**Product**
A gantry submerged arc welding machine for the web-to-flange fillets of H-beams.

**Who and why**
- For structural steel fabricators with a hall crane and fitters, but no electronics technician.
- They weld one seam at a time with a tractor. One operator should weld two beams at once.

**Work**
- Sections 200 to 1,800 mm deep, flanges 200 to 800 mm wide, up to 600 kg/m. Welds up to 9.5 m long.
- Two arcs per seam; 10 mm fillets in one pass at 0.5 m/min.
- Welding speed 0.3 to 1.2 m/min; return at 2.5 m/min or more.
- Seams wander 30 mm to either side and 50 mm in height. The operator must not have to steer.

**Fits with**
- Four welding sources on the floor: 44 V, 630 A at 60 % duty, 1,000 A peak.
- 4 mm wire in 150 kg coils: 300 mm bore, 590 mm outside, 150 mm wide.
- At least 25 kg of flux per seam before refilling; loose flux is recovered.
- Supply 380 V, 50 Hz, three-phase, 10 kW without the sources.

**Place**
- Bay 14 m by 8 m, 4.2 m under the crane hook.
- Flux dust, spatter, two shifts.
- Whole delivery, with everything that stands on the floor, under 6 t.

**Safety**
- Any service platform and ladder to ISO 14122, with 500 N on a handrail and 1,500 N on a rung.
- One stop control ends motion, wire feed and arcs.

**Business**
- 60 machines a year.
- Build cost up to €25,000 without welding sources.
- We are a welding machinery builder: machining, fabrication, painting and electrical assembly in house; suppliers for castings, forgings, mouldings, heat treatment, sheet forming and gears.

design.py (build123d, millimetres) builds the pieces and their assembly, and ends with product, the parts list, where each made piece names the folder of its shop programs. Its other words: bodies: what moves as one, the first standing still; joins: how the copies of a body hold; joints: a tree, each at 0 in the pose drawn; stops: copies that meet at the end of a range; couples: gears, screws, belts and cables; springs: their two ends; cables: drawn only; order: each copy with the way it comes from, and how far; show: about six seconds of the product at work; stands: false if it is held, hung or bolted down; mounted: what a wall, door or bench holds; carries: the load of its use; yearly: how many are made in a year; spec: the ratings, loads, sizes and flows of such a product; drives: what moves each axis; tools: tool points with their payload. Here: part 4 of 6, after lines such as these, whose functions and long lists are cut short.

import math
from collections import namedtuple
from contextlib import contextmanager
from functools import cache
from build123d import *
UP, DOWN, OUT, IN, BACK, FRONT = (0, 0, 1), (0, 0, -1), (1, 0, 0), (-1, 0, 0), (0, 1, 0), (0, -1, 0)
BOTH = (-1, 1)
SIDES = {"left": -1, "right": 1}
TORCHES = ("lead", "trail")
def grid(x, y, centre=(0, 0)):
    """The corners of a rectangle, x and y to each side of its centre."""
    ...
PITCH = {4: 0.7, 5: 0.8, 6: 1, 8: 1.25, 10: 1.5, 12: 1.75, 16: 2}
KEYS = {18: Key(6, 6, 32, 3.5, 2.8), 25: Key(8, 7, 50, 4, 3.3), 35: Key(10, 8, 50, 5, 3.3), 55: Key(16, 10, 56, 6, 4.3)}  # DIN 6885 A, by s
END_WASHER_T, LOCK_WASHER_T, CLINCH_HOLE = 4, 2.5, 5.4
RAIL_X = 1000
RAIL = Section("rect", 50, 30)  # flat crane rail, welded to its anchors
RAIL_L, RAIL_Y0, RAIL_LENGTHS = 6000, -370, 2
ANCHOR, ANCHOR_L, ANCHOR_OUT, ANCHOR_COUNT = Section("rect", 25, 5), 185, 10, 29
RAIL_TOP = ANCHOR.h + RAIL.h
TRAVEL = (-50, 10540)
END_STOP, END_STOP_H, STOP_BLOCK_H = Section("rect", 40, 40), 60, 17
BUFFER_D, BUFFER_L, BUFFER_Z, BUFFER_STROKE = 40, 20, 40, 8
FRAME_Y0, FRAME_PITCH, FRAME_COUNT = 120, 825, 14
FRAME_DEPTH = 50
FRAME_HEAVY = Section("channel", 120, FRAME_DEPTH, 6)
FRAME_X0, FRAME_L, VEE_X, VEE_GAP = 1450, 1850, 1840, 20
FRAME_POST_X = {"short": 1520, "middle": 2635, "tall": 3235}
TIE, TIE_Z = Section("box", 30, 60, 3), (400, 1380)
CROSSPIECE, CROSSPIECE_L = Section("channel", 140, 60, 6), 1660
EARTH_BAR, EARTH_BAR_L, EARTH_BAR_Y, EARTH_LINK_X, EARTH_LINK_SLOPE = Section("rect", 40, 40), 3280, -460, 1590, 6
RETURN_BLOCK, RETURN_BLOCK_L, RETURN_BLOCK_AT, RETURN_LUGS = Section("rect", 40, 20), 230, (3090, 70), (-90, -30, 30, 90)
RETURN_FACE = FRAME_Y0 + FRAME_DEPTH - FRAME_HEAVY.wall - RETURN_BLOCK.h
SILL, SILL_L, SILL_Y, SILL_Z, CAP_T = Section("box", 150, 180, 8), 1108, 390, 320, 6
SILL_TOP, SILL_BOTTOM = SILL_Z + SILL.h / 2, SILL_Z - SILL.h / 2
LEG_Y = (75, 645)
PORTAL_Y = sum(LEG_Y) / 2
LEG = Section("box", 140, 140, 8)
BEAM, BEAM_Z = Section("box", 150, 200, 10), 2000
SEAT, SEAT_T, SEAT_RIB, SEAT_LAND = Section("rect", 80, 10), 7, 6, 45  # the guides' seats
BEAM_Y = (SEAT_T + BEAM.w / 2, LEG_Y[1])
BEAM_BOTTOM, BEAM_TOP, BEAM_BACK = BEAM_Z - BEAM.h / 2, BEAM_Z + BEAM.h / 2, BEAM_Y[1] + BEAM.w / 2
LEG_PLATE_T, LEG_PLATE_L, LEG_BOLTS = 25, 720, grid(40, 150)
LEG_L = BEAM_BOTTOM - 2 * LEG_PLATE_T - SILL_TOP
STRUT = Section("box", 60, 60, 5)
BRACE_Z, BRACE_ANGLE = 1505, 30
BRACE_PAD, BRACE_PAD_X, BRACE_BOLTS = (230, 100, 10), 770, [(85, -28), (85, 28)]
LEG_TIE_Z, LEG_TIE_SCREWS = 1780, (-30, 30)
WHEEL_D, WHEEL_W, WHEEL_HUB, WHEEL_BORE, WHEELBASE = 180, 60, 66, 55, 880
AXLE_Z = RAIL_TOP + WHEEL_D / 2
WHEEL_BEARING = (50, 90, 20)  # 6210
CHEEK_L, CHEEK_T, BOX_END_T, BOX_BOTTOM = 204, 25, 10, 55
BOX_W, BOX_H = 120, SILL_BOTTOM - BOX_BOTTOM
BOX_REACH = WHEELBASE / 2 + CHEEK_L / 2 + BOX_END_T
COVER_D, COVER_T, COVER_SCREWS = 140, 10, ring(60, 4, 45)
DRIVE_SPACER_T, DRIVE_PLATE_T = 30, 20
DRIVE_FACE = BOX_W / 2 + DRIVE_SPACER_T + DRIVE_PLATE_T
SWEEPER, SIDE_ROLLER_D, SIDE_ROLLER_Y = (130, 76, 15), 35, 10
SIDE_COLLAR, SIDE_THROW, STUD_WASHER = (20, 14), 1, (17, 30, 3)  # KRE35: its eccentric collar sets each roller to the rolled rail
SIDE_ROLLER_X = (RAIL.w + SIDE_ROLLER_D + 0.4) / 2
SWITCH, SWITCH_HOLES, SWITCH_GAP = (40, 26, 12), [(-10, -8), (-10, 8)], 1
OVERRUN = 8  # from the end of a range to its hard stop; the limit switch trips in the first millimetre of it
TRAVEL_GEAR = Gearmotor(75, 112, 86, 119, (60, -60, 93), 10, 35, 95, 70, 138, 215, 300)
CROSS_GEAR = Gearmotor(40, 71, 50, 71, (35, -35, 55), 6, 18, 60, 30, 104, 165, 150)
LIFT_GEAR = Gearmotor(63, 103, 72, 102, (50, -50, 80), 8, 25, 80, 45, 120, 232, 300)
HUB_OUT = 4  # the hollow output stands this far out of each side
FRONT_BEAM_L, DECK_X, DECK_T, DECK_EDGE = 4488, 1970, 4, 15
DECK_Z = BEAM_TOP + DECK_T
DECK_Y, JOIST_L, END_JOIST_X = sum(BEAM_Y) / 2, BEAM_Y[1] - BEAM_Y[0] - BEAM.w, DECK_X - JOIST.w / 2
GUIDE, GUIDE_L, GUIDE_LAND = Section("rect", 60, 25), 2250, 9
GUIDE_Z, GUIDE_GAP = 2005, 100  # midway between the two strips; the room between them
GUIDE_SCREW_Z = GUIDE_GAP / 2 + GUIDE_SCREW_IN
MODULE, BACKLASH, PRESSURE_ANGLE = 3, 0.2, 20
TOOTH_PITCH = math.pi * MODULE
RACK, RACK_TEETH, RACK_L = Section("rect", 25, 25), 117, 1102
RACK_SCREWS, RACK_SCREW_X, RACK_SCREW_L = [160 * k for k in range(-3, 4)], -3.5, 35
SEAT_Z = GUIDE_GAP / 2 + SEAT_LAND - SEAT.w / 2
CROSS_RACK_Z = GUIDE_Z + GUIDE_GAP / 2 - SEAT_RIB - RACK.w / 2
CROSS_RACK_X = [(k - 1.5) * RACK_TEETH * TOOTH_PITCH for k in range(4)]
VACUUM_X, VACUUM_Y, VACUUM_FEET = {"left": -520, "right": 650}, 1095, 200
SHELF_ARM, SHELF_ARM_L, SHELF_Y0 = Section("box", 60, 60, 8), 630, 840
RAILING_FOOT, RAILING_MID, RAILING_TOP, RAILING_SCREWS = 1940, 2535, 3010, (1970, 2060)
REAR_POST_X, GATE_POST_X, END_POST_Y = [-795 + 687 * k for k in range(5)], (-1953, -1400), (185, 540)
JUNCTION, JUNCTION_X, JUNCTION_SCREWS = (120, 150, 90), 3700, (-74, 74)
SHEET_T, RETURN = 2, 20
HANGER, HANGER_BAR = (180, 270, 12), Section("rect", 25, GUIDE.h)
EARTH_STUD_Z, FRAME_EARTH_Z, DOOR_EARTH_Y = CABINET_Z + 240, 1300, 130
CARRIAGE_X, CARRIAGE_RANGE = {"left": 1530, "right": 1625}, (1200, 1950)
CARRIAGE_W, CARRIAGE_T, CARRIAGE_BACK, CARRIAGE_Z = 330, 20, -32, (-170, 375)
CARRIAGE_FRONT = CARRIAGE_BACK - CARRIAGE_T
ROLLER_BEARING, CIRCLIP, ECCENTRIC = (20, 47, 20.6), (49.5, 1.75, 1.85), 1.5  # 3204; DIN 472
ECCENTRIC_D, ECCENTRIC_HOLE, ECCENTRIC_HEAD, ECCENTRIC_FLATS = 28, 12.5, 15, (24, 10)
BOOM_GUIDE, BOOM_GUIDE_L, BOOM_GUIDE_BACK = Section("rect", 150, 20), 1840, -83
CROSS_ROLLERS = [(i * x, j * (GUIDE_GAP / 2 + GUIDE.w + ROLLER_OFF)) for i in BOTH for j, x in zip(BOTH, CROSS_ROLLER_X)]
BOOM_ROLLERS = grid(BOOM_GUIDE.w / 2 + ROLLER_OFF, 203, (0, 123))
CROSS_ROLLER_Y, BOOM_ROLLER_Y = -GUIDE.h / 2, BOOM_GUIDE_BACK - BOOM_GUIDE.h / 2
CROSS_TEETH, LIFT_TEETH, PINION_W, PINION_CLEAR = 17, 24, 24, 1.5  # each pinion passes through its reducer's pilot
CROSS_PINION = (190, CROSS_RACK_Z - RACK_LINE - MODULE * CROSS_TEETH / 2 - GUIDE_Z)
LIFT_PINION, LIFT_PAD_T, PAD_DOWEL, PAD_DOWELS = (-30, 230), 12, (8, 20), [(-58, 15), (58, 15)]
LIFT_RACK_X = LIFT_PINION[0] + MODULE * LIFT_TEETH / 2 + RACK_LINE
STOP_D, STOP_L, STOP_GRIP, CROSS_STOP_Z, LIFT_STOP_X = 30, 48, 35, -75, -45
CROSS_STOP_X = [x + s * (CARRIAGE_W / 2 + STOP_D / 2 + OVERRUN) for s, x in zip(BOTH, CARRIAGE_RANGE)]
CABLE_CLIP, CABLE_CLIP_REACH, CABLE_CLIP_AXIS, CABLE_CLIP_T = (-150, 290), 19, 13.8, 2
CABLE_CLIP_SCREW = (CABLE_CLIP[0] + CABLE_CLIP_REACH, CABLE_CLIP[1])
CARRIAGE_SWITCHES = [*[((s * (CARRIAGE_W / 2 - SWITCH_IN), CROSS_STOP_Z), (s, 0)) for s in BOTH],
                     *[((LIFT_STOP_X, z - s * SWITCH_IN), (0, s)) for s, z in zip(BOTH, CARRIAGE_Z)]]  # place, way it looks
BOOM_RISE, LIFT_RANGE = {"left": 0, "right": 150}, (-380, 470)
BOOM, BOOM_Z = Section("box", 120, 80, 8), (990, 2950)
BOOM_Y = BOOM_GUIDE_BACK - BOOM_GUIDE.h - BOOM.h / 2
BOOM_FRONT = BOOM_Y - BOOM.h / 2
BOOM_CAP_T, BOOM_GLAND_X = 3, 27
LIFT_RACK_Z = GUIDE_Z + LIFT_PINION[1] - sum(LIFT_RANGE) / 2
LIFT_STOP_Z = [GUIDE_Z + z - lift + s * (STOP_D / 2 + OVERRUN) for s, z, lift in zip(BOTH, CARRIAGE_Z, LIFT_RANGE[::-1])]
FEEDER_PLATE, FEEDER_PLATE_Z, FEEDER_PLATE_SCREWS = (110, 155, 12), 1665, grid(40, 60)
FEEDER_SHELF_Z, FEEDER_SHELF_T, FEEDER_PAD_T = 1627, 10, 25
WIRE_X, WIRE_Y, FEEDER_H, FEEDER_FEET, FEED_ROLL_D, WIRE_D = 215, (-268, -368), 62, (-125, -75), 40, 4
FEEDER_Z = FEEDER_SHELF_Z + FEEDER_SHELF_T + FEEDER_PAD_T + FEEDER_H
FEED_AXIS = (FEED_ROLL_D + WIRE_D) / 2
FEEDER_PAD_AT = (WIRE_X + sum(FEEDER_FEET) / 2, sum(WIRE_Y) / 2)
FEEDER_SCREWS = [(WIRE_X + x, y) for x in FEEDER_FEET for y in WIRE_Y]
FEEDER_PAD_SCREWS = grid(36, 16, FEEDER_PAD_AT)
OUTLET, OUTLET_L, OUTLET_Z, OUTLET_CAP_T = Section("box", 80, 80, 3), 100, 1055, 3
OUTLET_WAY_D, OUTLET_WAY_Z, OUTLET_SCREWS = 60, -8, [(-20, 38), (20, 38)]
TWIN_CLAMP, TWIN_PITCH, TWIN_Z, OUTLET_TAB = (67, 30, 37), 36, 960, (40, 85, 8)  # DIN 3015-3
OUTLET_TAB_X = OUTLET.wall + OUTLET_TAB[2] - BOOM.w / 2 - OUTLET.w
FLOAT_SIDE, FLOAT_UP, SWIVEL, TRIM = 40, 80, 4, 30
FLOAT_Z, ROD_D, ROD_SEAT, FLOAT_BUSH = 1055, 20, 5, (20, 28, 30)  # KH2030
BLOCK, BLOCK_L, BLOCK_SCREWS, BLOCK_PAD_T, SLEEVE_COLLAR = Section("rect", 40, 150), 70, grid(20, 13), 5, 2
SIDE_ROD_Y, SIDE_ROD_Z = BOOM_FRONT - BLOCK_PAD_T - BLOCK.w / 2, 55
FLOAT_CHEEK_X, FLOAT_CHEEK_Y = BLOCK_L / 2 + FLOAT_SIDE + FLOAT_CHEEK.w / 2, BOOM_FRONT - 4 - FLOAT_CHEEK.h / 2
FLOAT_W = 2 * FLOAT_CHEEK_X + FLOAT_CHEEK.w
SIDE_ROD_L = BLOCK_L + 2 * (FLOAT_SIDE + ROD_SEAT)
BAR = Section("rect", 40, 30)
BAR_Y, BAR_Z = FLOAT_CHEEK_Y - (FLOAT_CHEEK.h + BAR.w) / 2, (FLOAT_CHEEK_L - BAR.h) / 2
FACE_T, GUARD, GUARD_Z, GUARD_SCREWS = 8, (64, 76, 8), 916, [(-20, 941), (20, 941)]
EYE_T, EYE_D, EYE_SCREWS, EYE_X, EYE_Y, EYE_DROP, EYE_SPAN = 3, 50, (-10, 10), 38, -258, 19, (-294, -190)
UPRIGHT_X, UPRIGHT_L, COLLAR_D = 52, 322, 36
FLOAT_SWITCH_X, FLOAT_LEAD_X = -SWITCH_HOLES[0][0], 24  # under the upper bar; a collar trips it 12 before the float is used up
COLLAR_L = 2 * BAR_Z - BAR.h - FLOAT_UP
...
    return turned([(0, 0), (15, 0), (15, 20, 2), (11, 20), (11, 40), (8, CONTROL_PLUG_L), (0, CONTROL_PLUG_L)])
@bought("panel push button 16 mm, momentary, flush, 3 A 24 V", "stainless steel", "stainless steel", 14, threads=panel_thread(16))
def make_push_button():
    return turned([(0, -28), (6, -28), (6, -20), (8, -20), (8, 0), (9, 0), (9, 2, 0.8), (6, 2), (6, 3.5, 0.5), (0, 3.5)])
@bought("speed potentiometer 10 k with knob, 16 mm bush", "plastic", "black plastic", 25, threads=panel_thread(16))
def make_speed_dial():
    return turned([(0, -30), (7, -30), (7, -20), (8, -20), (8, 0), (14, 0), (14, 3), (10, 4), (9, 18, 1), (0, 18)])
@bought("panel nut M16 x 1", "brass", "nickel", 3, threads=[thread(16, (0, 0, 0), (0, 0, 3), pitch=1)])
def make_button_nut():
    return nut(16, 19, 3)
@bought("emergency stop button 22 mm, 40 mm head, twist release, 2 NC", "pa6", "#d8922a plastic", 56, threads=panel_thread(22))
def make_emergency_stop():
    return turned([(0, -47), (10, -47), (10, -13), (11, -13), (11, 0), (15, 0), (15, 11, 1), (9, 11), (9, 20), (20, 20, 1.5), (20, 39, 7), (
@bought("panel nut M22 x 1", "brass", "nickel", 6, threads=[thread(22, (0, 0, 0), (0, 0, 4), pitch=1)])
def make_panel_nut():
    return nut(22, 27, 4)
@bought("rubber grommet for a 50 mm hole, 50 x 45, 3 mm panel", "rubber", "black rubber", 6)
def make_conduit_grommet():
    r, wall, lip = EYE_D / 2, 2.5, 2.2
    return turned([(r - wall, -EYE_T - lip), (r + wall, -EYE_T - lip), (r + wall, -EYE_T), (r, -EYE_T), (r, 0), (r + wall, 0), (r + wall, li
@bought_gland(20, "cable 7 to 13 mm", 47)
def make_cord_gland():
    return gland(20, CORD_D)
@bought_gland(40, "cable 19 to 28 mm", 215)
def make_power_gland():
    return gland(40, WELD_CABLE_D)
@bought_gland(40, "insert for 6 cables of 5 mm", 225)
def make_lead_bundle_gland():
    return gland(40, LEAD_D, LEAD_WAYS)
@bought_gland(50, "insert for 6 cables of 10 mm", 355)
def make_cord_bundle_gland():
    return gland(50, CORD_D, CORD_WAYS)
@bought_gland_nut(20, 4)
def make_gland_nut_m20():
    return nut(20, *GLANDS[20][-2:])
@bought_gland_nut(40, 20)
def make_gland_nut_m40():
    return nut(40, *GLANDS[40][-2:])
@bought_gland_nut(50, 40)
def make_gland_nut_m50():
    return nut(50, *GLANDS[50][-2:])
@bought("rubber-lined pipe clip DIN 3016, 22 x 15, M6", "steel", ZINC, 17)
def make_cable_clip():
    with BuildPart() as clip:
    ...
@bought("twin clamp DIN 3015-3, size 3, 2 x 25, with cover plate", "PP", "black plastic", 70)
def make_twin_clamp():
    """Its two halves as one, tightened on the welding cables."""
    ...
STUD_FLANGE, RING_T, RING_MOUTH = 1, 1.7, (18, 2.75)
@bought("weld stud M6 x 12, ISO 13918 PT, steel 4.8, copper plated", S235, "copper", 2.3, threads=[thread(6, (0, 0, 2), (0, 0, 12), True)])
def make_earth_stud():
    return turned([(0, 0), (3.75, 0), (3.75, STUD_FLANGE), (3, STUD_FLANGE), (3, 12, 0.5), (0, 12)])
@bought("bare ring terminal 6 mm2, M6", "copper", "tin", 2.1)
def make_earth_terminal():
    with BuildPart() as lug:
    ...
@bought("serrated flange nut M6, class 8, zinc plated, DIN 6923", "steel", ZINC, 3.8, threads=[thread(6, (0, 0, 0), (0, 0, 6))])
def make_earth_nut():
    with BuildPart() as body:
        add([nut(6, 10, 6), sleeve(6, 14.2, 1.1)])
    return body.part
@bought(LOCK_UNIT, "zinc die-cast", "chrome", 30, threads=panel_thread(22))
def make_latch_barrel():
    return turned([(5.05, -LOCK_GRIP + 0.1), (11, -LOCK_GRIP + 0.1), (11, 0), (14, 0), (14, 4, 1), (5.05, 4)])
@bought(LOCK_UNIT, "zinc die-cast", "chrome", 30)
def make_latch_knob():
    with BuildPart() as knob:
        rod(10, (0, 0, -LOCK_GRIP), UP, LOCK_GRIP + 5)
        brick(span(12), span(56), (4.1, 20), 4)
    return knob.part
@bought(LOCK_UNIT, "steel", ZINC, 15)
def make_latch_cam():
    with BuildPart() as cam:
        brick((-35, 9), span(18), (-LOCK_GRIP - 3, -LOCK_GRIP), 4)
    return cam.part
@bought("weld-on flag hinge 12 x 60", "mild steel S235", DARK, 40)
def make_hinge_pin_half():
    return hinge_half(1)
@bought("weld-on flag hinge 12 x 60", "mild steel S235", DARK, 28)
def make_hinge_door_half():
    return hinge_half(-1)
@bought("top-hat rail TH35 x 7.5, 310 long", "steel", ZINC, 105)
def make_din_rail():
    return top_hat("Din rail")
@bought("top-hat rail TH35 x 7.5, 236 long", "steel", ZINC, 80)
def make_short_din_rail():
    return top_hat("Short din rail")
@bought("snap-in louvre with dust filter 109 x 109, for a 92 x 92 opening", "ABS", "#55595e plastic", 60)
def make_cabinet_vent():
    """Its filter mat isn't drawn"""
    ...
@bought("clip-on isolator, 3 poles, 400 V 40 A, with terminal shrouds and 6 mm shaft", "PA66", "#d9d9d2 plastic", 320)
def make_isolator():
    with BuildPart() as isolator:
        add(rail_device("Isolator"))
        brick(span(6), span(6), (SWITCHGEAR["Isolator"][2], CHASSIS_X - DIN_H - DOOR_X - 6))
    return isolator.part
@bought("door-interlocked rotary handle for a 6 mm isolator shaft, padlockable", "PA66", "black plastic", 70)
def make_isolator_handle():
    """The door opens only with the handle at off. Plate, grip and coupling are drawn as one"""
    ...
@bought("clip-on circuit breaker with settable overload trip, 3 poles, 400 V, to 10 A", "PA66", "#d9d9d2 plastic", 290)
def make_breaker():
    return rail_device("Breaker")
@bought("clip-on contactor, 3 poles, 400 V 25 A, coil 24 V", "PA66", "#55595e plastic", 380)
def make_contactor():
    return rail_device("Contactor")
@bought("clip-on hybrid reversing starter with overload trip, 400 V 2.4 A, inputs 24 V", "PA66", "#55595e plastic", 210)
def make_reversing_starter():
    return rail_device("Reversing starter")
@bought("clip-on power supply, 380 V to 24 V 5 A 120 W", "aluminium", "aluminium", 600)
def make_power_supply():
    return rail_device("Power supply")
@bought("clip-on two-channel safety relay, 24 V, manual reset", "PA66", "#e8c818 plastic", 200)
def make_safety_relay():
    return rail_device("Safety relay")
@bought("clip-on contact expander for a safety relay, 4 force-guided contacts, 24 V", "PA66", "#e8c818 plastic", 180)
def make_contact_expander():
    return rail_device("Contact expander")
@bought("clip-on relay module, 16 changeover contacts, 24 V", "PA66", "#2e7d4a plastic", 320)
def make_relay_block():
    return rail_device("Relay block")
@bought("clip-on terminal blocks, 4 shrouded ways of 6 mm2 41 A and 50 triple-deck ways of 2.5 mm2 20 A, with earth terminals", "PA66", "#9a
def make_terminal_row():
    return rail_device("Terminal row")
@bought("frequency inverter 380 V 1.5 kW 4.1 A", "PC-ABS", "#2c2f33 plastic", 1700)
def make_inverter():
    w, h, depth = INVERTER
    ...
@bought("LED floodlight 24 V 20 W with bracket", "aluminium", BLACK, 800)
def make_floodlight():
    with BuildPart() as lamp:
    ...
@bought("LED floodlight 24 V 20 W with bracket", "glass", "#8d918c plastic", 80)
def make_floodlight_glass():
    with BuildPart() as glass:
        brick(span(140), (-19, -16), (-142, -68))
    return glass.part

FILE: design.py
@bought("festoon junction box, 4 welding sockets 1000 A, mains socket 380 V 32 A, 4 control sockets, stop loop socket", "aluminium", DARK, 2400)
def make_junction_box():
    w, depth, h = JUNCTION
    with BuildPart() as box:
        brick(span(w + 50), span(40), (0, 4), 6)
        brick(span(w), span(depth), (0, h), 6)
        for y in (-58, -24, 24, 58):
            rod(30, (w / 2, y, 24), OUT, 25)
            rod(20, (w / 2, y, 66), OUT, 15)
        rod(50, (0, 0, h), UP, 25)
        rod(20, (0, 52, h), UP, 15)
        drill(clear(6, [(x, 0, 4) for x in JUNCTION_SCREWS], 4))
    return box.part


@bought("warning beacon 24 V 3 W, stud M8", "PC", "#d8453c plastic", 260, threads=[thread(8, (0, 0, -20), (0, 0, -42), True)])
def make_beacon():
    return turned([(0, -42), (4, -42), (4, 0), (38, 0), (38, 40), (34, 40), (32, 130), (22, 150), (0, 155)])


# ================================================================ layout, in the order of assembly
PLACES, BODIES, JOINS, JOINTS, STOPS, COUPLES, DRIVES, SPRINGS, TOOLS, MOUNTED = {}, {"floor": []}, [], [], [], [], [], [], [], []
STEPS = [[]]  # the order of assembly, and under it the groups that are being built aside
HoseEnd = namedtuple("HoseEnd", "link at way cuff spigot")
HOSE_ENDS, EARTH_LUGS = {}, {}


def opposite(way):
    return tuple(-v for v in way)


def along(point, way, distance):
    return tuple(Vector(point) + Vector(way) * distance)


def join(kind, first, second):
    JOINS.extend([a, b, kind] for a in ([first] if isinstance(first, str) else first) for b in ([second] if isinstance(second, str) else second))

class Link:
    """A body, seen from a place on one side of the machine: x points outward from x0, and z is raised by z0."""

    def __init__(self, body, side=1, x0=0, z0=0):
        self.body, self.side, self.x0, self.z0 = body, side, x0, z0

    def seen(self, side, x0=0, z0=0):
        return Link(self.body, side, x0, z0)

    def point(self, at):
        x, y, z = at
        return [self.side * (self.x0 + x), y, self.z0 + z]

    def way(self, way):
        x, y, z = way
        return [self.side * x, y, z]

    def moves(self, name, kind, at, axis, **more):
        """A further body, on a joint of the same name."""
        JOINTS.append({"name": name, "type": kind, "on": self.body, "moves": name, "at": self.point(at), "axis": self.way(axis), **more})
        return Link(name, self.side, self.x0, self.z0)

    def put(self, piece, where, axis=UP, across=None, comes=None, travel=300, **joins):
        """Copies of a piece, its own z on axis and its x on across; they come along axis unless told otherwise."""
        z_dir, x_dir = Vector(self.way(axis)), Vector(self.way(across or (BACK if abs(tuple(axis)[0]) == 1 else OUT)))
        if self.side < 0:
            z_dir, x_dir = (way * (-1 if MIRROR_AXIS[piece] == name else 1) for way, name in ((z_dir, "z"), (x_dir, "x")))
        places, copies = PLACES.setdefault(piece, []), []
        for at in where if isinstance(where, list) else [where]:
            places.append(Location(Plane(self.point(at), x_dir, z_dir)))
            copies.append(f"{piece}-{len(places)}")
        BODIES.setdefault(self.body, []).extend(copies)
        STEPS[-1].append({"put": list(copies), "from": self.way(comes or axis), "travel": travel})
        for kind, others in joins.items():
            join(kind, copies, others)
        return copies if isinstance(where, list) else copies[0]

    def screws(self, d, length, where, head, kind="Cap screw", deep=0):
        piece = f"{kind} M{d}x{length}"
        norm = {"Cap screw": "ISO4762", "Hex bolt": "ISO4017", "Set screw": "ISO4026"}[kind]
        PIECES[piece], MIRROR_AXIS[piece] = {"bought": f"{norm} M{d}x{length}"}, "y"
        return self.put(piece, where, head, travel=length + deep + 10)

    def locked_screw(self, d, length, at, head, kind="Cap screw"):
        """For the end of a shaft or pin, where turning would work it loose."""
        self.put(f"Lock washer m{d}", at, head, travel=20)
        self.screws(d, length, along(at, head, LOCK_WASHER_T), head, kind)

    def gland(self, piece, size, at, way):
        """Through a case's wall, with its locknut inside."""
        self.put(piece, at, way, travel=30)
        self.put(f"Gland nut m{size}", along(at, way, -SHEET_T), opposite(way), travel=20)

    def earth(self, name, on, at, axis, toward):
        """A stud of its own, kept free of paint, with the earth wire's ring terminal and nut."""
        self.put("Earth stud", at, axis, toward, travel=20, weld=on)
        seat = along(at, axis, STUD_FLANGE)
        self.put("Earth terminal", seat, axis, toward, travel=20)
        self.put("Earth nut", along(seat, axis, RING_T), axis, toward, travel=20)
        EARTH_LUGS[name] = self, along(along(seat, toward, RING_MOUTH[0]), axis, RING_MOUTH[1]), opposite(toward)

    def key(self, shaft, at, axis, toward):
        key = KEYS[shaft]
        piece = f"Key {key.w}x{key.length}"
        PIECES[piece] = {"bought": f"parallel key DIN6885 A {key.w} x {key.h} x {key.length}, steel C45", "material": C45, "finish": STEEL}
        MIRROR_AXIS[piece] = "y"
        return self.put(piece, along(at, toward, shaft / 2 - key.in_shaft), toward, axis, travel=30)

    @contextmanager
    def aside(self, name, comes, travel, before=None):
        """What is put within is built aside, and then comes as one; before is a further leg of its way, from the place outward."""
        STEPS.append([])
        yield
        steps = STEPS.pop()
        way_in = {"path": [self.way(Vector(comes) * travel), self.way(before)]} if before else {"from": self.way(comes), "travel": travel}
        STEPS[-1] += [{"group": name, "steps": steps}, {"put": [f"@{name}"], **way_in}]

    @contextmanager
    def unit(self, comes, travel):
        """The parts of a bought unit come in one step."""
        STEPS.append([])
        yield
        copies = [copy for step in STEPS.pop() for copy in step["put"]]
        STEPS[-1].append({"put": copies, "from": self.way(comes), "travel": travel})


def stops(joint, ends, pairs):
    STOPS.extend({"joint": joint, "at": end, "between": list(pair)} for end, pair in zip(ends, pairs))


def rolls_on(link, drive, wheel, track):
    COUPLES.append({"follows": link.body, "drive": drive, "between": [wheel, track], "friction": True})


def lay_track(floor):
    """The two lengths of a rail meet on the middle anchor; they are bevelled, butt-welded and ground flush there."""
    rails = {}
    for side in BOTH:
        here = floor.seen(side, RAIL_X)
        ys = [RAIL_Y0 + RAIL_L + (k - ANCHOR_COUNT // 2) * FRAME_PITCH / 2 for k in range(ANCHOR_COUNT)]
        anchors = here.put("Rail anchor" if side < 0 else "Rail pad", [(RAIL.w / 2 + ANCHOR_OUT, y, ANCHOR.h / 2) for y in ys], IN, comes=UP)
        MOUNTED.extend(anchors)
        rails[side] = []
        for start in (RAIL_Y0 + k * RAIL_L for k in range(RAIL_LENGTHS)):
            under = [anchor for anchor, y in zip(anchors, ys) if start <= y <= start + RAIL_L]
            rails[side].append(here.put("Rail", (0, start, RAIL_TOP - RAIL.h / 2), BACK, comes=UP, weld=under + rails[side]))
        for s, end, rail in zip(BOTH, TRAVEL, rails[side]):
            if side < 0:
                face = SILL_Y + end + s * (BOX_REACH + OVERRUN + BUFFER_L)
                here.put("End stop", (0, face + s * END_STOP.w / 2, RAIL_TOP), across=(0, -s, 0), weld=rail)
                here.put("Buffer", (0, face, RAIL_TOP + BUFFER_Z), (0, -s, 0), travel=30)
            else:
                face = SILL_Y + end + s * (SWEEPER_REACH + SWEEPER[1] / 2 + OVERRUN + BUFFER_STROKE)
                here.put("Stop block", (0, face + s * END_STOP.w / 2, RAIL_TOP), weld=rail)
    return {side: lengths[0] for side, lengths in rails.items()}


def set_work_racks(floor):
    backs, top, slant = [FRAME_Y0 + FRAME_DEPTH + k * FRAME_PITCH for k in range(FRAME_COUNT)], FRAME_HEAVY.w, math.sqrt(0.5)
    MOUNTED.extend(floor.put("Crosspiece", [(0, y, CROSSPIECE.w / 2) for y in backs], OUT, UP, UP))
    bar = floor.put("Return bar", (0, EARTH_BAR_Y, EARTH_BAR.h / 2), OUT, comes=UP)
    MOUNTED.append(bar)
    for hand, side in SIDES.items():
        bases = floor.put("Frame base", [(side * (FRAME_X0 + FRAME_L / 2), y, top / 2) for y in backs], OUT, UP, UP)
        MOUNTED.extend(bases)
        posts = {which: floor.put(f"{which.capitalize()} post {hand}", [(side * x, y, top) for y in backs], UP, IN) for which, x in FRAME_POST_X.items()}
        seams = [(copies, bases) for copies in posts.values()]
        for piece, lean, props in (("Web rest", 1, ("middle", "tall")), ("Flange rest", -1, ("short",))):
            foot = side * (VEE_X + lean * (VEE_GAP + ARM_FOOT) / 2)
            rests = floor.put(f"{piece} {hand}", [(foot, y, top) for y in backs], (side * lean * slant, 0, slant), (-slant, 0, side * lean * slant), UP)
            seams += [(rests, bases), *[(rests, posts[which]) for which in props]]
        JOINS.extend([a, b, "weld"] for firsts, seconds in seams for a, b in zip(firsts, seconds))
        here, half = floor.seen(side), FRAME_COUNT // 2
        for z in TIE_Z:
            middle = (FRAME_POST_X["tall"] + (FRAME_HEAVY.w + TIE.w) / 2, (FRAME_Y0 + backs[-1]) / 2, z)
            near = here.put("Frame tie", middle, FRONT, comes=OUT, weld=posts["tall"][:half])
            here.put("Frame tie", middle, BACK, comes=OUT, weld=[near, *posts["tall"][half:]])
        sin, cos = math.sin(math.radians(EARTH_LINK_SLOPE)), math.cos(math.radians(EARTH_LINK_SLOPE))
        start = (EARTH_LINK_X, EARTH_BAR_Y + EARTH_BAR.w / 2, EARTH_BAR.h / 2 + 1)
        here.put("Return link", start, (0, cos, sin), (0, -sin, cos), IN, 200, weld=[bar, bases[0]])
    x, z = RETURN_BLOCK_AT
    floor.put("Return block", (x, RETURN_FACE + RETURN_BLOCK.h / 2, z), OUT, UP, FRONT, weld=bases[0])
    floor.put("Cable lug", [(x + dx, RETURN_FACE, z) for dx in RETURN_LUGS], FRONT, UP)
    floor.screws(10, 16, [(x + dx, RETURN_FACE - CABLE_LUG_T, z) for dx in RETURN_LUGS], FRONT, "Hex bolt")


def fit_gearmotor(link, shaft, stem, gear, at, axis, across, keyway, comes):
    """The unit on link, its hollow output on shaft. Gives its motor and rotor."""
    rotor = link.moves(shaft.body + " rotor", "hinge", along(at, UP, gear.centres), across)
    with link.unit(comes, 300):
        link.put(f"{stem} reducer", at, axis, across)
        motor = link.put(f"{stem} motor", at, axis, across)
        if gear is LIFT_GEAR:
            link.put("Lift brake", at, axis, across)
        worm = rotor.put(f"{stem} rotor", at, axis, across)
        wheel = shaft.put(f"{stem} worm wheel", at, axis, keyway)
    COUPLES.append({"follows": rotor.body, "drive": shaft.body, "ratio": gear.ratio, "between": [worm, wheel], "unit": True})
    return [motor, worm]


SWEEPER_REACH = BOX_REACH - BOX_END_T + SWEEPER[1] / 2


def weld_wheel_box(frame, end, sill):
    """end: -1 in front, 1 behind. Gives its cheeks."""
    y = SILL_Y + end * WHEELBASE / 2
    cheeks = [frame.put("Wheel box cheek", (s * (BOX_W - CHEEK_T) / 2, y, AXLE_Z), (s, 0, 0), (0, s, 0), DOWN, weld=sill) for s in BOTH]
    plates = {s: frame.put("Wheel box end", (0, y + s * (CHEEK_L + BOX_END_T) / 2, BOX_BOTTOM + BOX_H / 2), FRONT, comes=DOWN, weld=[sill, *cheeks]) for s in BOTH}
    if frame.side > 0:
        frame.put("Rail sweeper", (0, SILL_Y + end * SWEEPER_REACH, BOX_BOTTOM - SWEEPER[2] / 2), across=(end, 0, 0), comes=DOWN, weld=plates[end])
    return cheeks


def fit_wheel(frame, name, end, cheeks, rail):
    """The front wheel idles, the rear one is driven."""
    y = SILL_Y + end * WHEELBASE / 2
    centre = (0, y, AXLE_Z)
    if frame.side > 0:
        middle, ahead = SILL_Y + end * SWEEPER_REACH, (0, end, 0)
        place = (0, middle + end * SWEEPER_SWITCH[1])
        frame.put("Travel switch", (*place, BOX_BOTTOM), across=ahead, comes=ahead)
        frame.screws(4, 20, [(*p, BOX_BOTTOM + SWITCH[2]) for p in switch_screws(place, (0, end))], UP)
        for flank, s in (("inner", -1), ("outer", 1)):
            at = (s * SIDE_ROLLER_X, middle + end * SIDE_ROLLER_Y, BOX_BOTTOM - SWEEPER[2])
            roller = frame.moves(f"{name} {flank} side roller", "hinge", along(at, DOWN, 10), UP)
            with frame.unit(DOWN, 60):
                frame.put("Side roller stud", at, across=(end, 0, 0))
                roller.put("Side roller", at)
            frame.put("Stud washer", along(at, UP, SWEEPER[2]), travel=40)
            frame.put("Stud nut", along(at, UP, SWEEPER[2] + STUD_WASHER[2]), travel=40)
    wheel = frame.moves(name, "hinge", centre, OUT)
    rolls_on(wheel, "travel", wheel.put("Travel wheel", centre, OUT, UP, DOWN), rail)
    with frame.aside(f"{name} axle", OUT, 300):
        shaft = wheel.put("Drive axle" if end > 0 else "Idle axle", centre, OUT, UP)
        wheel.key(WHEEL_BORE, centre, OUT, UP)
    for s in BOTH:  # both bearings go on before any cover, so that an anvil backs the axle's far end
        way = (s, 0, 0)
        seat = along(centre, way, (WHEEL_HUB + WHEEL_BEARING[2]) / 2)
        with frame.unit(way, 250):
            wheel.put("Wheel bearing inner", seat, way, press=shaft)
            frame.put("Wheel bearing outer", seat, way, press=cheeks[s > 0])
    for s in BOTH:
        way = (s, 0, 0)
        face = along(centre, way, BOX_W / 2)
        frame.put("Bearing shim", along(centre, way, JOURNAL_END), way, travel=250)
        if end > 0 and s > 0:
            frame.put("Drive spacer", face, way)
        else:
            frame.put("Bearing cover", face, way)
            frame.screws(10, 25, [(s * (BOX_W / 2 + COVER_T), y + dy, AXLE_Z + dz) for dy, dz in COVER_SCREWS], way, "Hex bolt")
    if end > 0:
        frame.put("Drive plate", along(centre, OUT, DRIVE_FACE - DRIVE_PLATE_T / 2), OUT)
        frame.screws(10, 60, [(DRIVE_FACE - sunk(10), y + dy, AXLE_Z + dz) for dy, dz in COVER_SCREWS], OUT)
        hub = along(centre, OUT, TRAVEL_GEAR_X)
        wheel.key(TRAVEL_GEAR.bore, hub, OUT, UP)
        motor = fit_gearmotor(frame, wheel, "Travel", TRAVEL_GEAR, hub, IN, FRONT, UP, OUT)
        frame.screws(10, 130, [(DRIVE_FACE + TRAVEL_GEAR.width, y + dy, AXLE_Z + dz) for dy, dz in gear_screws(TRAVEL_GEAR)], OUT)
        if frame.side < 0:
            DRIVES.append({"joint": "travel", "by": motor, "rated": 4400, "peak": 6600, "speed": 50})  # at 58 Hz


def build_side_frame(gantry, hand, rail):
    frame = gantry.seen(SIDES[hand], RAIL_X)
    sin, cos = math.sin(math.radians(BRACE_ANGLE)), math.cos(math.radians(BRACE_ANGLE))
    with frame.aside(f"{hand} side frame", UP, 600):
        sill = frame.put("Sill", (0, SILL_Y, SILL_Z), FRONT)
        for s in BOTH:
            frame.put("Sill cap", (0, SILL_Y + s * (SILL_L + CAP_T) / 2, SILL_Z), (0, s, 0), weld=sill)
        legs = [frame.put(piece, (0, y, SILL_TOP), weld=sill) for piece, y in zip(("Front leg", "Rear leg"), LEG_Y)]
        frame.put("Leg plate", (0, PORTAL_Y, SILL_TOP + LEG_L + LEG_PLATE_T / 2), weld=legs)
        for leg, y in zip(legs, LEG_Y):
            brace = frame.put("Knee brace", (LEG.w / 2, y, BRACE_Z), (cos, 0, sin), (-sin, 0, cos), OUT, weld=leg)
            frame.put("Brace pad", (BRACE_PAD_X, y, BEAM_BOTTOM - BRACE_PAD[2] / 2), weld=brace)
        cheeks = {end: weld_wheel_box(frame, end, sill) for end in BOTH}
        if frame.side > 0:
            frame.earth("frame", legs[0], (40, LEG_Y[0] + LEG.h / 2, FRAME_EARTH_Z), BACK, OUT)
        for end, which in zip(BOTH, ("front", "rear")):
            fit_wheel(frame, f"{hand} {which} wheel", end, cheeks[end], rail)


def build_deck(gantry):
    with gantry.aside("deck", UP, 600):
        beams = [gantry.put(piece, (0, y, BEAM_Z), OUT, comes=UP) for piece, y in zip(("Crossbeam", "Rear beam"), BEAM_Y)]
        joists = gantry.put("Joist", [(x, DECK_Y, BEAM_Z) for x in (-RAIL_X, 0, RAIL_X)], FRONT, comes=UP, weld=beams)
        for hand, side in SIDES.items():
            half = gantry.seen(side)
            end = gantry.put(f"End joist {hand}", (side * END_JOIST_X, DECK_Y, BEAM_Z), FRONT, comes=UP, weld=beams)
            for beam, y, x in zip(beams, BEAM_Y, (FRONT_BEAM_L / 2, DECK_X - CAP_T)):
                half.put("Beam cap", (x + CAP_T / 2, y, BEAM_Z), OUT, weld=beam)
            half.put("Leg pad", (RAIL_X, PORTAL_Y, BEAM_BOTTOM - LEG_PLATE_T / 2), comes=DOWN, weld=[*beams, joists[1 + side]])
            half.put("Deck plate", (DECK_X / 2, DECK_Y, DECK_Z - DECK_T / 2), weld=[*beams, end])
            for s, piece in zip(BOTH, ("Lower seat", f"Upper seat {hand}")):
                gantry.put(piece, (side * GUIDE_L / 2, SEAT_T - SEAT.h / 2, GUIDE_Z + s * SEAT_Z), (s, 0, 0), (0, 0, s), FRONT, weld=beams[0])
        gantry.put("Railing bracket", [(x, BEAM_BACK, sum(RAILING_SCREWS) / 2) for x in (*REAR_POST_X, *GATE_POST_X)], BACK, weld=beams[1])
        arms = [(x + s * VACUUM_FEET, BEAM_BACK, BEAM_TOP - SHELF_ARM.h / 2) for x in VACUUM_X.values() for s in BOTH]
        gantry.put("Shelf plate", (*SHELF_AT, DECK_Z - DECK_T / 2), weld=gantry.put("Shelf arm", arms, BACK, weld=beams[1]))
    for side in BOTH:
        frame = gantry.seen(side, RAIL_X)
        frame.screws(16, 45, [(x, PORTAL_Y + y, SILL_TOP + LEG_L) for x, y in LEG_BOLTS], DOWN, "Hex bolt")
        frame.screws(10, 25, [(BRACE_PAD_X + x, y + dy, BEAM_BOTTOM - BRACE_PAD[2]) for y in LEG_Y for x, dy in BRACE_BOLTS], DOWN, "Hex bolt")
    tie_front = LEG_Y[1] - LEG.h / 2 - STRUT.w
    gantry.put("Leg tie", (0, tie_front + STRUT.w / 2, LEG_TIE_Z), OUT, comes=FRONT, travel=100)
    gantry.screws(8, 16, [(s * RAIL_X + x, tie_front + STRUT.w - STRUT.wall, LEG_TIE_Z) for s in BOTH for x in LEG_TIE_SCREWS], FRONT, deep=STRUT.w)
    guides = {side: {} for side in BOTH}
    for side in BOTH:
        for s, piece in zip(BOTH, ("Lower guide", "Upper guide")):
            at = (side * GUIDE_L / 2, -GUIDE.h / 2, GUIDE_Z + s * (GUIDE_GAP + GUIDE.w) / 2)
            guides[side][s] = gantry.put(piece, at, (s, 0, 0), (0, 0, s), FRONT)
    beside_post = [x for x in GUIDE_SCREW_X if abs(x) > HANGER[0] / 2]
    gantry.screws(10, 35, [(x, sunk(10) - GUIDE.h, GUIDE_Z + s * GUIDE_SCREW_Z) for s in BOTH for x in beside_post], FRONT)
    racks = [gantry.put("Gear rack", (x, -RACK.h / 2, CROSS_RACK_Z), IN, DOWN, FRONT) for x in CROSS_RACK_X]
    gantry.screws(6, RACK_SCREW_L, [(x + dx, sunk(6) - RACK.h, CROSS_RACK_Z - RACK_SCREW_X) for x in CROSS_RACK_X for dx in RACK_SCREWS], FRONT)
    return guides, {-1: racks[0], 1: racks[-1]}


def fit_roller(carriage, name, screw, face, y, guide_way, bush, screw_l):
    """A V roller on its eccentric, which is drawn halfway through its adjustment."""
    out = BACK if y > face else FRONT
    foot = along((screw[0], face, screw[1]), guide_way, ECCENTRIC)
    centre, ledge = (foot[0], y, foot[2]), ROLLER_BEARING[2] / 2
    roller = carriage.moves(name, "hinge", centre, out)
    headed, ring_face = bush == "Short eccentric", along((screw[0], y, screw[1]), out, ledge)
    if headed:
        carriage.put("Roller spacer", (screw[0], face, screw[1]), out, travel=30)
    with carriage.aside(name, out, 100):
        tyre = roller.put("Vee roller", centre, out)
        with carriage.unit(out, 50):
            inner = carriage.put("Roller bearing inner", centre, out)
            roller.put("Roller bearing outer", centre, out, press=tyre)
        roller.put("Roller circlip", along(centre, out, ledge), out, travel=20, snap=tyre)
        collar, way = (along(centre, out, ledge + ECCENTRIC_HEAD), opposite(out)) if headed else (foot, out)
        carriage.put(bush, collar, way, guide_way, opposite(way), 60, press=inner)
    if not headed:
        carriage.put("Roller washer", ring_face, out, travel=30)
    carriage.screws(12, screw_l, along(ring_face, out, ECCENTRIC_HEAD if headed else ROLLER_WASHER_T), out)
    return roller, tyre


def meshed(offset, teeth, toward, rack_way):
    """Where a gap of the pinion points, if a tooth of the rack stands offset further along rack_way."""
    turn = (offset % TOOTH_PITCH) / (MODULE * teeth / 2)
    return tuple(Vector(toward) * math.cos(turn) + Vector(rack_way) * math.sin(turn))


def fit_rack_drive(carriage, name, stem, gear, place, ys, keyway, screw_l):
    """ys: of the pinion's free face, and of the reducer's middle. Gives the pinion and the motor."""
    (x, z), out = place, BACK if ys[1] > ys[0] else FRONT
    centre = (x, ys[1], z)
    shaft = carriage.moves(name, "hinge", centre, BACK)
    with carriage.aside(name, out, 200):
        pinion = shaft.put(f"{stem} pinion", (x, ys[0], z), out, keyway)
        shaft.key(gear.bore, centre, out, keyway)
        motor = fit_gearmotor(carriage, shaft, stem, gear, centre, FRONT, OUT, keyway, out)
        hub_end = along(centre, out, gear.width / 2 + HUB_OUT)
        shaft.put("Pinion washer", along(hub_end, out, END_WASHER_T / 2), out)
        shaft.locked_screw(8, 20, along(hub_end, out, END_WASHER_T), out)
    carriage.screws(gear.screw, screw_l, [along((u, ys[1], v), out, gear.width / 2) for u, v in gear_screws(gear, place)], out)
    return pinion, motor


def build_carriage(gantry, hand, guides, rack):
    side, x0 = SIDES[hand], CARRIAGE_X[hand]
    reach = [x - x0 for x in CARRIAGE_RANGE]
    carriage = gantry.seen(side, x0, GUIDE_Z).moves(f"{hand} carriage", "slide", (0, CROSS_ROLLER_Y, 0), OUT, range=reach)
    with carriage.aside(f"{hand} carriage", OUT, 1000):
        slab = carriage.put("Carriage plate", (0, CARRIAGE_BACK - CARRIAGE_T / 2, 0), FRONT)
        dowels = [(LIFT_PINION[0] + x, CARRIAGE_BACK - PAD_DOWEL[1] / 2, LIFT_PINION[1] + z) for x, z in PAD_DOWELS]
        carriage.put("Pad dowel", dowels, BACK, travel=30, press=slab)
        carriage.put("Cable clip", (CABLE_CLIP[0], CARRIAGE_BACK, CABLE_CLIP[1]), BACK)
        carriage.screws(6, 12, (CABLE_CLIP_SCREW[0], CARRIAGE_BACK + CABLE_CLIP_T, CABLE_CLIP_SCREW[1]), BACK)
        for (x, z), (dx, dz) in CARRIAGE_SWITCHES:
            carriage.put("Limit switch", (x, CARRIAGE_FRONT, z), FRONT, (dx, 0, dz))
            carriage.screws(4, 20, [(u, CARRIAGE_FRONT - SWITCH[2], v) for u, v in switch_screws((x, z), (dx, dz))], FRONT)
        for k, screw in enumerate(CROSS_ROLLERS, 1):
            roller, tyre = fit_roller(carriage, f"{hand} carriage roller {k}", screw, CARRIAGE_BACK, CROSS_ROLLER_Y, IN, "Short eccentric", 60)
            rolls_on(roller, carriage.body, tyre, guides[1 if screw[1] > 0 else -1])
        rollers = [fit_roller(carriage, f"{hand} boom roller {k}", screw, CARRIAGE_FRONT, BOOM_ROLLER_Y, UP, "Long eccentric", 70)
                   for k, screw in enumerate(BOOM_ROLLERS, 1)]
    half, posts = gantry.seen(side), [(x, -GUIDE.h, GUIDE_Z + CROSS_STOP_Z) for x in CROSS_STOP_X]
    half.put("Stop post", posts, FRONT)
    half.screws(10, 50, [along(at, FRONT, STOP_GRIP) for at in posts], FRONT)
    keyway = meshed(CROSS_RACK_X[-1] - x0 - CROSS_PINION[0], CROSS_TEETH, UP, OUT)
    pinion, motor = fit_rack_drive(carriage, f"{hand} cross pinion", "Cross", CROSS_GEAR, CROSS_PINION, (CROSS_PINION_Y, CROSS_GEAR_Y), keyway, 80)
    COUPLES.append({"follows": f"{hand} cross pinion", "drive": carriage.body, "ratio": -side * 360 / (CROSS_TEETH * TOOTH_PITCH), "between": [pinion, rack]})
    DRIVES.append({"joint": carriage.body, "by": motor, "rated": 1500, "peak": 2300, "speed": 24})  # 40 N m at 9 rpm
    return carriage, rollers


def build_boom(carriage, hand, rollers):
    rise = BOOM_RISE[hand]
    stroke = [z - rise for z in LIFT_RANGE]
    boom = carriage.seen(carriage.side, carriage.x0, rise).moves(f"{hand} boom", "slide", (0, BOOM_ROLLER_Y, GUIDE_Z), UP, range=stroke)
    with boom.aside(f"{hand} boom", UP, 1500):
        tube = boom.put("Boom tube", (0, BOOM_Y, BOOM_Z[0]))
        guide = boom.put("Boom guide", (0, BOOM_ROLLER_Y, BOOM_Z[1] - BOOM_GUIDE_L), comes=BACK, weld=tube)
        with boom.aside(f"{hand} boom cap", UP, 50):
            cap = boom.put("Boom cap", (0, BOOM_Y, BOOM_Z[1] + BOOM_CAP_T / 2))
            boom.put("Gland nut m40", [(s * BOOM_GLAND_X, BOOM_Y, BOOM_Z[1]) for s in BOTH], DOWN, BACK, weld=cap)
        join("weld", cap, tube)
        boom.put("Power gland", [(s * BOOM_GLAND_X, BOOM_Y, BOOM_Z[1] + BOOM_CAP_T) for s in BOTH], UP, BACK, travel=30)
        rack = boom.put("Gear rack", (LIFT_RACK_X, BOOM_GUIDE_BACK + RACK.h / 2, LIFT_RACK_Z), DOWN, IN, BACK)
        boom.screws(6, RACK_SCREW_L, [(LIFT_RACK_X - RACK_SCREW_X, BOOM_GUIDE_BACK + RACK.h - sunk(6), LIFT_RACK_Z + z) for z in RACK_SCREWS], BACK)
    for roller, tyre in rollers:
        rolls_on(roller, boom.body, tyre, guide)
    keyway = meshed(LIFT_RACK_Z + rise - GUIDE_Z - LIFT_PINION[1], LIFT_TEETH, OUT, UP)
    carriage.put("Lift pad", (LIFT_PINION[0], CARRIAGE_BACK + LIFT_PAD_T / 2, LIFT_PINION[1]), FRONT, comes=BACK)
    pinion, motor = fit_rack_drive(carriage, f"{hand} lift pinion", "Lift", LIFT_GEAR, LIFT_PINION, (LIFT_PINION_Y, LIFT_GEAR_Y), keyway, 130)
    COUPLES.append({"follows": f"{hand} lift pinion", "drive": boom.body, "ratio": -boom.side * 360 / (LIFT_TEETH * TOOTH_PITCH), "between": [pinion, rack]})
    DRIVES.append({"joint": boom.body, "by": motor, "rated": 3300, "peak": 5000, "speed": 17, "brake": True})  # 120 N m at 4.5 rpm
    posts = [(LIFT_STOP_X, BOOM_GUIDE_BACK, z) for z in LIFT_STOP_Z]
    boom.put("Stop post", posts, BACK, travel=60)
    boom.screws(10, 50, [along(at, BACK, STOP_GRIP) for at in posts], BACK)
    boom.put("Outlet bush", (-BOOM.w / 2, BOOM_Y, OUTLET_Z + OUTLET_WAY_Z), OUT, comes=IN, travel=30, snap=tube)
    middle, grip = (-(BOOM.w + OUTLET.w) / 2, BOOM_Y, OUTLET_Z), (OUTLET_TAB_X, BOOM_Y, TWIN_Z)
    with boom.aside(f"{hand} cable outlet", IN, 100):
        cowl = boom.put("Cable outlet", middle)
        boom.put("Outlet tab", along(grip, IN, OUTLET_TAB[2] / 2), OUT, comes=DOWN, weld=cowl)
        boom.put("Outlet cap", along(middle, UP, (OUTLET_L + OUTLET_CAP_T) / 2), weld=cowl)
    boom.screws(8, 12, [(-BOOM.w / 2 - OUTLET.wall, BOOM_Y + y, OUTLET_Z + z) for y, z in OUTLET_SCREWS], IN, deep=OUTLET.w)
    boom.put("Twin clamp", grip, OUT, travel=30)
    boom.screws(8, 45, along(grip, OUT, TWIN_CLAMP[2]), OUT)
    return boom


def build_floats(boom, hand):
    """The head floats sideways on two level rods, and up against two springs on two upright ones."""
    cross = boom.moves(f"{hand} side float", "slide", (0, SIDE_ROD_Y, FLOAT_Z), OUT, range=[-FLOAT_SIDE, FLOAT_SIDE], holds_by="load")
    rod_z, bar_z, face = [FLOAT_Z + s * SIDE_ROD_Z for s in BOTH], [FLOAT_Z + s * BAR_Z for s in BOTH], BAR_Y - BAR.w / 2
    boom.put("Head insulator", (0, BOOM_FRONT - BLOCK_PAD_T / 2, FLOAT_Z), OUT, comes=FRONT)
    with boom.aside(f"{hand} side float", FRONT, 200):
        block = boom.put("Float block", (0, SIDE_ROD_Y, FLOAT_Z), OUT)
        for s in BOTH:
            boom.put("Float bush", [(s * (BLOCK_L / 2 - 1 - FLOAT_BUSH[2]), SIDE_ROD_Y, z) for z in rod_z], (s, 0, 0), press=block)
        cross.put("Side rod", [(-SIDE_ROD_L / 2, SIDE_ROD_Y, z) for z in rod_z], OUT)
        cheeks = [cross.put("Float cheek", (s * FLOAT_CHEEK_X, FLOAT_CHEEK_Y, FLOAT_Z), (0, 0, s), (s, 0, 0), (s, 0, 0)) for s in BOTH]
        for s in BOTH:
            cross.screws(8, 30, [(s * FLOAT_W / 2, SIDE_ROD_Y, z) for z in rod_z], (s, 0, 0))
    seats = [(x, SIDE_ROD_Y - BLOCK.w / 2 + sunk(10), FLOAT_Z + z) for x, z in BLOCK_SCREWS]
    boom.put("Insulating sleeve", seats, FRONT, travel=50)
    boom.screws(8, 45, [along(at, FRONT, SLEEVE_COLLAR) for at in seats], FRONT)
    stops(cross.body, (FLOAT_SIDE, -FLOAT_SIDE), [(cheek, block) for cheek in cheeks])
    eye = cross.put(f"Conduit eye {hand}", (FLOAT_W / 2, sum(EYE_SPAN) / 2, FLOAT_Z), FRONT, comes=OUT)
    cross.put("Conduit grommet", (FLOAT_W / 2 + EYE_X, EYE_Y, FLOAT_Z - EYE_DROP + EYE_T / 2), travel=30, snap=eye)
    cross.screws(6, 12, [(FLOAT_W / 2 + EYE_T, FLOAT_CHEEK_Y + y, FLOAT_Z) for y in EYE_SCREWS], OUT)

    yoke = cross.moves(f"{hand} height float", "slide", (0, BAR_Y, FLOAT_Z), UP, range=[0, FLOAT_UP])
    uprights = [(s * UPRIGHT_X, BAR_Y) for s in BOTH]
    with boom.aside(f"{hand} height float", FRONT, 300):
        yoke_plate = yoke.put("Float yoke", (0, KINGPIN_Y, YOKE_TOP - YOKE_T / 2))
        boss = yoke.put("Swivel boss", (0, KINGPIN_Y, YOKE_TOP - YOKE_T), weld=yoke_plate)
        for way in (UP, DOWN):
            yoke.put("Kingpin bush", (0, KINGPIN_Y, YOKE_TOP - YOKE_T + BOSS_L / 2), way, press=boss)
        rods = yoke.put("Upright rod", [(*at, YOKE_TOP - ROD_SEAT) for at in uprights])
        yoke.screws(10, 30, [(*at, YOKE_TOP - YOKE_T) for at in uprights], DOWN)
        for at in uprights:
            spring = yoke.put("Float spring", (*at, YOKE_TOP), travel=350)
            ends = [yoke.point((*at, YOKE_TOP + z)) for z in (0, FLOAT_SPRING.fitted)]
            SPRINGS.append({"copy": spring, "from": [yoke.body, ends[0]], "to": [cross.body, ends[1]]})
            cross.put("Seat washer", (*at, YOKE_TOP + FLOAT_SPRING.fitted))
        bars = []
        for z, which in zip(bar_z, ("lower", "upper")):
            with boom.aside(f"{hand} {which} bar", UP, 250):
                bars.append(cross.put("Float bar", (0, BAR_Y, z), OUT))
                cross.put("Float bush", [(*at, z - FLOAT_BUSH[2] / 2) for at in uprights], press=bars[-1])
                if which == "upper":
                    place, under = (FLOAT_SWITCH_X, BAR_Y), z - BAR.h / 2
                    cross.put("Limit switch", (*place, under), DOWN, travel=30)
                    cross.screws(4, 20, [(*at, under - SWITCH[2]) for at in switch_screws(place, (1, 0))], DOWN)
            if which == "lower":
                collars = yoke.put("Float collar", [(*at, COLLAR_Z) for at in uprights])
                for (x, y), upright in zip(uprights, rods):
                    yoke.put("Collar pin", (x, y + 15, COLLAR_Z + COLLAR_L / 2), FRONT, travel=50, press=upright)
        yoke.put("Float lock", (*uprights[0], YOKE_TOP - ROD_SEAT + UPRIGHT_L - 8.5), DOWN, IN, UP, 30, clamp=rods[0])
    stops(yoke.body, (0, FLOAT_UP), [(collars[0], bar) for bar in bars])
    with boom.aside(f"{hand} face plate", FRONT, 100):
        cross.put("Spatter guard", (0, face + GUARD[2] / 2, GUARD_Z), FRONT)
        cross.put("Face plate", (0, face - FACE_T / 2, FLOAT_Z), FRONT)
        cross.screws(6, 16, [(x, face - FACE_T, z) for x, z in GUARD_SCREWS], FRONT)
    cross.screws(8, 60, [(x, face - FACE_T, FLOAT_Z + z) for x, z in grid(FLOAT_CHEEK_X, BAR_Z)], FRONT)
    return yoke, yoke_plate

def build_trim(link, name, seat_y, way, across):
    """A screw slide on a seat that faces +y. Gives the body of its saddle."""
    middle = (TRIM_X, seat_y + TRIM_AXIS, TRIM_Z)
    start, knob_at = along(middle, way, -TRIM_L / 2), along(middle, way, TRIM_L / 2 + END_PLAY)
    base = link.put("Trim base", (TRIM_X, seat_y + TRIM_BASE.h / 2, TRIM_Z), way, across, OUT, 200)
    link.screws(6, 12, [(TRIM_X + x, seat_y + TRIM_FLOOR - sunk(6), TRIM_Z + z) for x, z in TRIM_SCREWS], BACK)
    slide, screw = link.moves(name, "slide", middle, way, range=[-TRIM, TRIM]), link.moves(f"{name} screw", "hinge", middle, way)
    saddle = slide.put("Trim saddle", (TRIM_X, seat_y + TRIM_H - SADDLE.h / 2, TRIM_Z), way, across, BACK, 60)
    link.put("Trim rod", [along(start, across, s * TRIM_ROD_X) for s in BOTH], way, comes=opposite(way), travel=140, press=base)
    spindle = screw.screws(10, 150, start, opposite(way), "Hex bolt")
    screw.put("Trim knob", knob_at, way, BACK, travel=28)
    screw.screws(5, 8, along(along(knob_at, way, KNOB_SET_SCREW), BACK, 13), BACK, "Set screw")
    COUPLES.append({"follows": name, "drive": screw.body, "ratio": -PITCH[10] / 360, "between": [saddle, spindle]})
    JOINTS[-1]["range"] = [s * 360 * TRIM / PITCH[10] for s in BOTH]
    stops(screw.body, JOINTS[-1]["range"], [(saddle, base)] * 2)
    return slide


def build_head(yoke, hand, yoke_plate):
    head = yoke.moves(f"{hand} swivel", "hinge", (0, KINGPIN_Y, YOKE_TOP), UP, range=[-SWIVEL, SWIVEL], holds_by="load")
    pipe_end = SEAM_X - ELBOW_R
    with head.aside(f"{hand} head", DOWN, 100, (0, -600, 0)):
        top = head.put("Head top", (0, KINGPIN_Y, HEAD_TOP - HEAD_TOP_T / 2))
        head.put("Kingpin", (0, KINGPIN_Y, HEAD_TOP), weld=top)
        spine = head.put("Head spine", (SPINE_X, KINGPIN_Y, HEAD_UNDER), OUT, comes=DOWN, weld=top)
        front = head.put("Head front", (TRIM_X, BIB_Y - SPINE_T / 2, TRIM_Z), FRONT, weld=spine)
        head.put("Wheel fork", [(SEAM_X + s * (FORK_GAP + FORK_T) / 2, 0, SEAM_AXLE_Z) for s in BOTH], OUT, comes=DOWN, weld=top)
        bracket = head.put("Suction bracket", (pipe_end - SUCTION_L / 2, SUCTION_Y, SUCTION_Z), OUT, comes=FRONT, weld=front)
        pipe = head.put("Suction pipe", (pipe_end, SUCTION_Y, SUCTION_Z), IN, comes=UP, weld=bracket)
        elbow = head.put("Suction elbow", (pipe_end, SUCTION_Y, SUCTION_Z), comes=OUT, weld=pipe)
        riser = head.put("Suction elbow", (pipe_end - SUCTION_L, SUCTION_Y, SUCTION_Z), DOWN, IN, IN, weld=pipe)
        tail = (pipe_end - SUCTION_L - ELBOW_R, SUCTION_Y, SUCTION_Z + ELBOW_R + TAIL_L)
        HOSE_ENDS[hand, "elbow"] = HoseEnd(head, tail, UP, "Suction cuff", riser)
        strip = (BIB_STRIP_AT[0], BIB_Y - SPINE_T - BIB_STRIP[2] / 2, BIB_STRIP_AT[1])
        head.put("Front strip", strip, FRONT, travel=20)
        head.screws(6, 12, along(strip, FRONT, BIB_STRIP[2] / 2), FRONT)
        pin = head.put("Limit pin", (0, LIMIT_PIN_Y, HEAD_UNDER), press=top)
        for k, y in enumerate(SEAM_WHEEL_Y, 1):
            centre = (SEAM_X, y, SEAM_AXLE_Z)
            wheel = head.moves(f"{hand} seam wheel {k}", "hinge", centre, OUT)
            with head.aside(wheel.body, DOWN, 120):
                disc = wheel.put("Seam wheel", centre, OUT)
                wheel.put("Seam wheel bush", along(centre, IN, SEAM_BUSH[2] / 2), OUT, press=disc)
                for way in (IN, OUT):
                    wheel.put("Seam wheel shim", along(centre, way, SEAM_WHEEL_W / 2), way, travel=20)
            head.put("Seam wheel pin", along(centre, OUT, FORK_GAP / 2 + FORK_T), OUT)
            head.put("Lock nut", along(centre, IN, FORK_GAP / 2 + FORK_T), IN)
        trim = build_trim(head, f"{hand} side trim", BIB_Y, IN, UP)  # its knob is inboard, away from the beam's upper flange
        torches = build_trim(trim, f"{hand} height trim", BIB_Y + TRIM_H, UP, OUT)
        with head.aside(f"{hand} torch arm", OUT, 100):
            foot = torches.put("Torch foot", (TRIM_X, TORCH_FOOT_Y + TORCH_PLATE_T / 2, TRIM_Z), FRONT)
            torches.put("Torch arm", (TRIM_X, TORCH_FOOT_Y + TORCH_PLATE_T, TRIM_Z), OUT, comes=BACK, weld=foot)
        torches.screws(6, 20, [(TRIM_X + x, TORCH_FOOT_Y + TORCH_PLATE_T, TRIM_Z + z) for x, z in TRIM_SCREWS], BACK)
        for name in NOZZLES:
            mouth, up, across = nozzle_frame(name)
            with head.aside(f"{hand} {name} nozzle", OUT, 150):
                if name == "flux":
                    tube = torches.put("Flux tube", mouth, up, OUT)
                    HOSE_ENDS[hand, "flux tube"] = HoseEnd(torches, mouth + up * FLUX_TUBE_L, tuple(up), "Flux cuff", tube)
                else:
                    tube = torches.put("Contact tube", mouth + up * TIP_L, up, OUT)
                    torches.put("Torch flag", mouth + up * (TIP_L + TORCH_L - LUG_T / 2), up, OUT, solder=tube)  # silver brazed with a torch
                    torches.put("Conduit connector", mouth + up * (TIP_L + TORCH_L), up, OUT, travel=30)
                    tip = torches.put("Contact tip", mouth, up, OUT, -up)
                    torches.put("Cable lug", lug_place(name), up, OUT)
                    torches.screws(10, 16, lug_place(name) + up * CABLE_LUG_T, up, "Hex bolt")
                torches.put("Torch clamp", clamp_centre(name), up, across, -up, clamp=tube)
            torches.screws(6, 50, [along(at, OUT, CLAMP.h / 2) for at in clamp_screws(name)], OUT)
        TOOLS.append({"on": tip, "at": head.point(nozzle_frame("lead")[0]), "payload_kg": 2})  # wire, flux and cable ends
        hose_foot = (SEAM_X, SUCTION_Y, SUCTION_Z - ELBOW_R - SLEEVE_L)
        with head.aside(f"{hand} suction nozzle", DOWN, 100):
            hose = head.put("Nozzle hose", hose_foot, press=elbow)
            for z, comes in zip(CLIP_Z, (DOWN, UP)):
                head.put("Hose clip", along(hose_foot, UP, z), comes=comes, clamp=hose)
            head.put("Suction nozzle", along(hose_foot, DOWN, NOZZLE_L - NOZZLE_IN), comes=DOWN, press=hose)
    pin_top = HEAD_TOP + KINGPIN_COLLAR + BOSS_L + END_PLAY
    head.put("Kingpin washer", (0, KINGPIN_Y, pin_top + END_WASHER_T / 2), travel=40)
    head.locked_screw(10, 25, (0, KINGPIN_Y, pin_top + END_WASHER_T), UP, "Hex bolt")
    stops(head.body, (-SWIVEL, SWIVEL), [(pin, yoke_plate)] * 2)


def lug_place(name):
    mouth, up, _ = nozzle_frame(name)
    return mouth + up * (TIP_L + TORCH_L) + Vector(OUT) * LUG_REACH


def fit_feeders(boom, hand):
    pad_under = FEEDER_SHELF_Z + FEEDER_SHELF_T
    with boom.aside(f"{hand} feeder bracket", FRONT, 100):
        back = boom.put("Feeder plate", (0, BOOM_FRONT - FEEDER_PLATE[2] / 2, FEEDER_PLATE_Z), FRONT)
        boom.put("Feeder shelf", (*FEEDER_PAD_AT, pad_under - FEEDER_SHELF_T / 2), comes=FRONT, weld=back)
    boom.screws(8, 20, [(x, FEEDER_PLATE_Y, FEEDER_PLATE_Z + z) for x, z in FEEDER_PLATE_SCREWS], FRONT, "Hex bolt")
    with boom.aside(f"{hand} feeders", UP, 100):
        boom.put("Feeder insulator", (*FEEDER_PAD_AT, pad_under + FEEDER_PAD_T / 2), FRONT)
        for torch, y, comes in zip(TORCHES, WIRE_Y, (UP, FRONT)):
            axle_at = (WIRE_X, y + boom.side * FEED_AXIS, FEEDER_Z)
            feed = boom.moves(f"{hand} {torch} feed", "hinge", axle_at, OUT)
            with boom.unit(comes, 600):
                parts = [boom.put(piece, (WIRE_X, y, FEEDER_Z)) for piece in ("Feeder motor", "Feeder head", "Wire straightener", "Wire outlet")]
                roll = feed.put("Feed roll", axle_at, OUT)
            DRIVES.append({"joint": feed.body, "by": [parts[0], roll], "rated": 15, "peak": 25, "speed": 120})  # 2.5 m/min of wire
        boom.put("Insulator washer", [(*at, pad_under) for at in FEEDER_SCREWS], DOWN, travel=30)
        boom.screws(8, 40, [(*at, pad_under - WASHER_T) for at in FEEDER_SCREWS], DOWN)
    boom.screws(6, 25, [(*at, FEEDER_SHELF_Z) for at in FEEDER_PAD_SCREWS], DOWN)
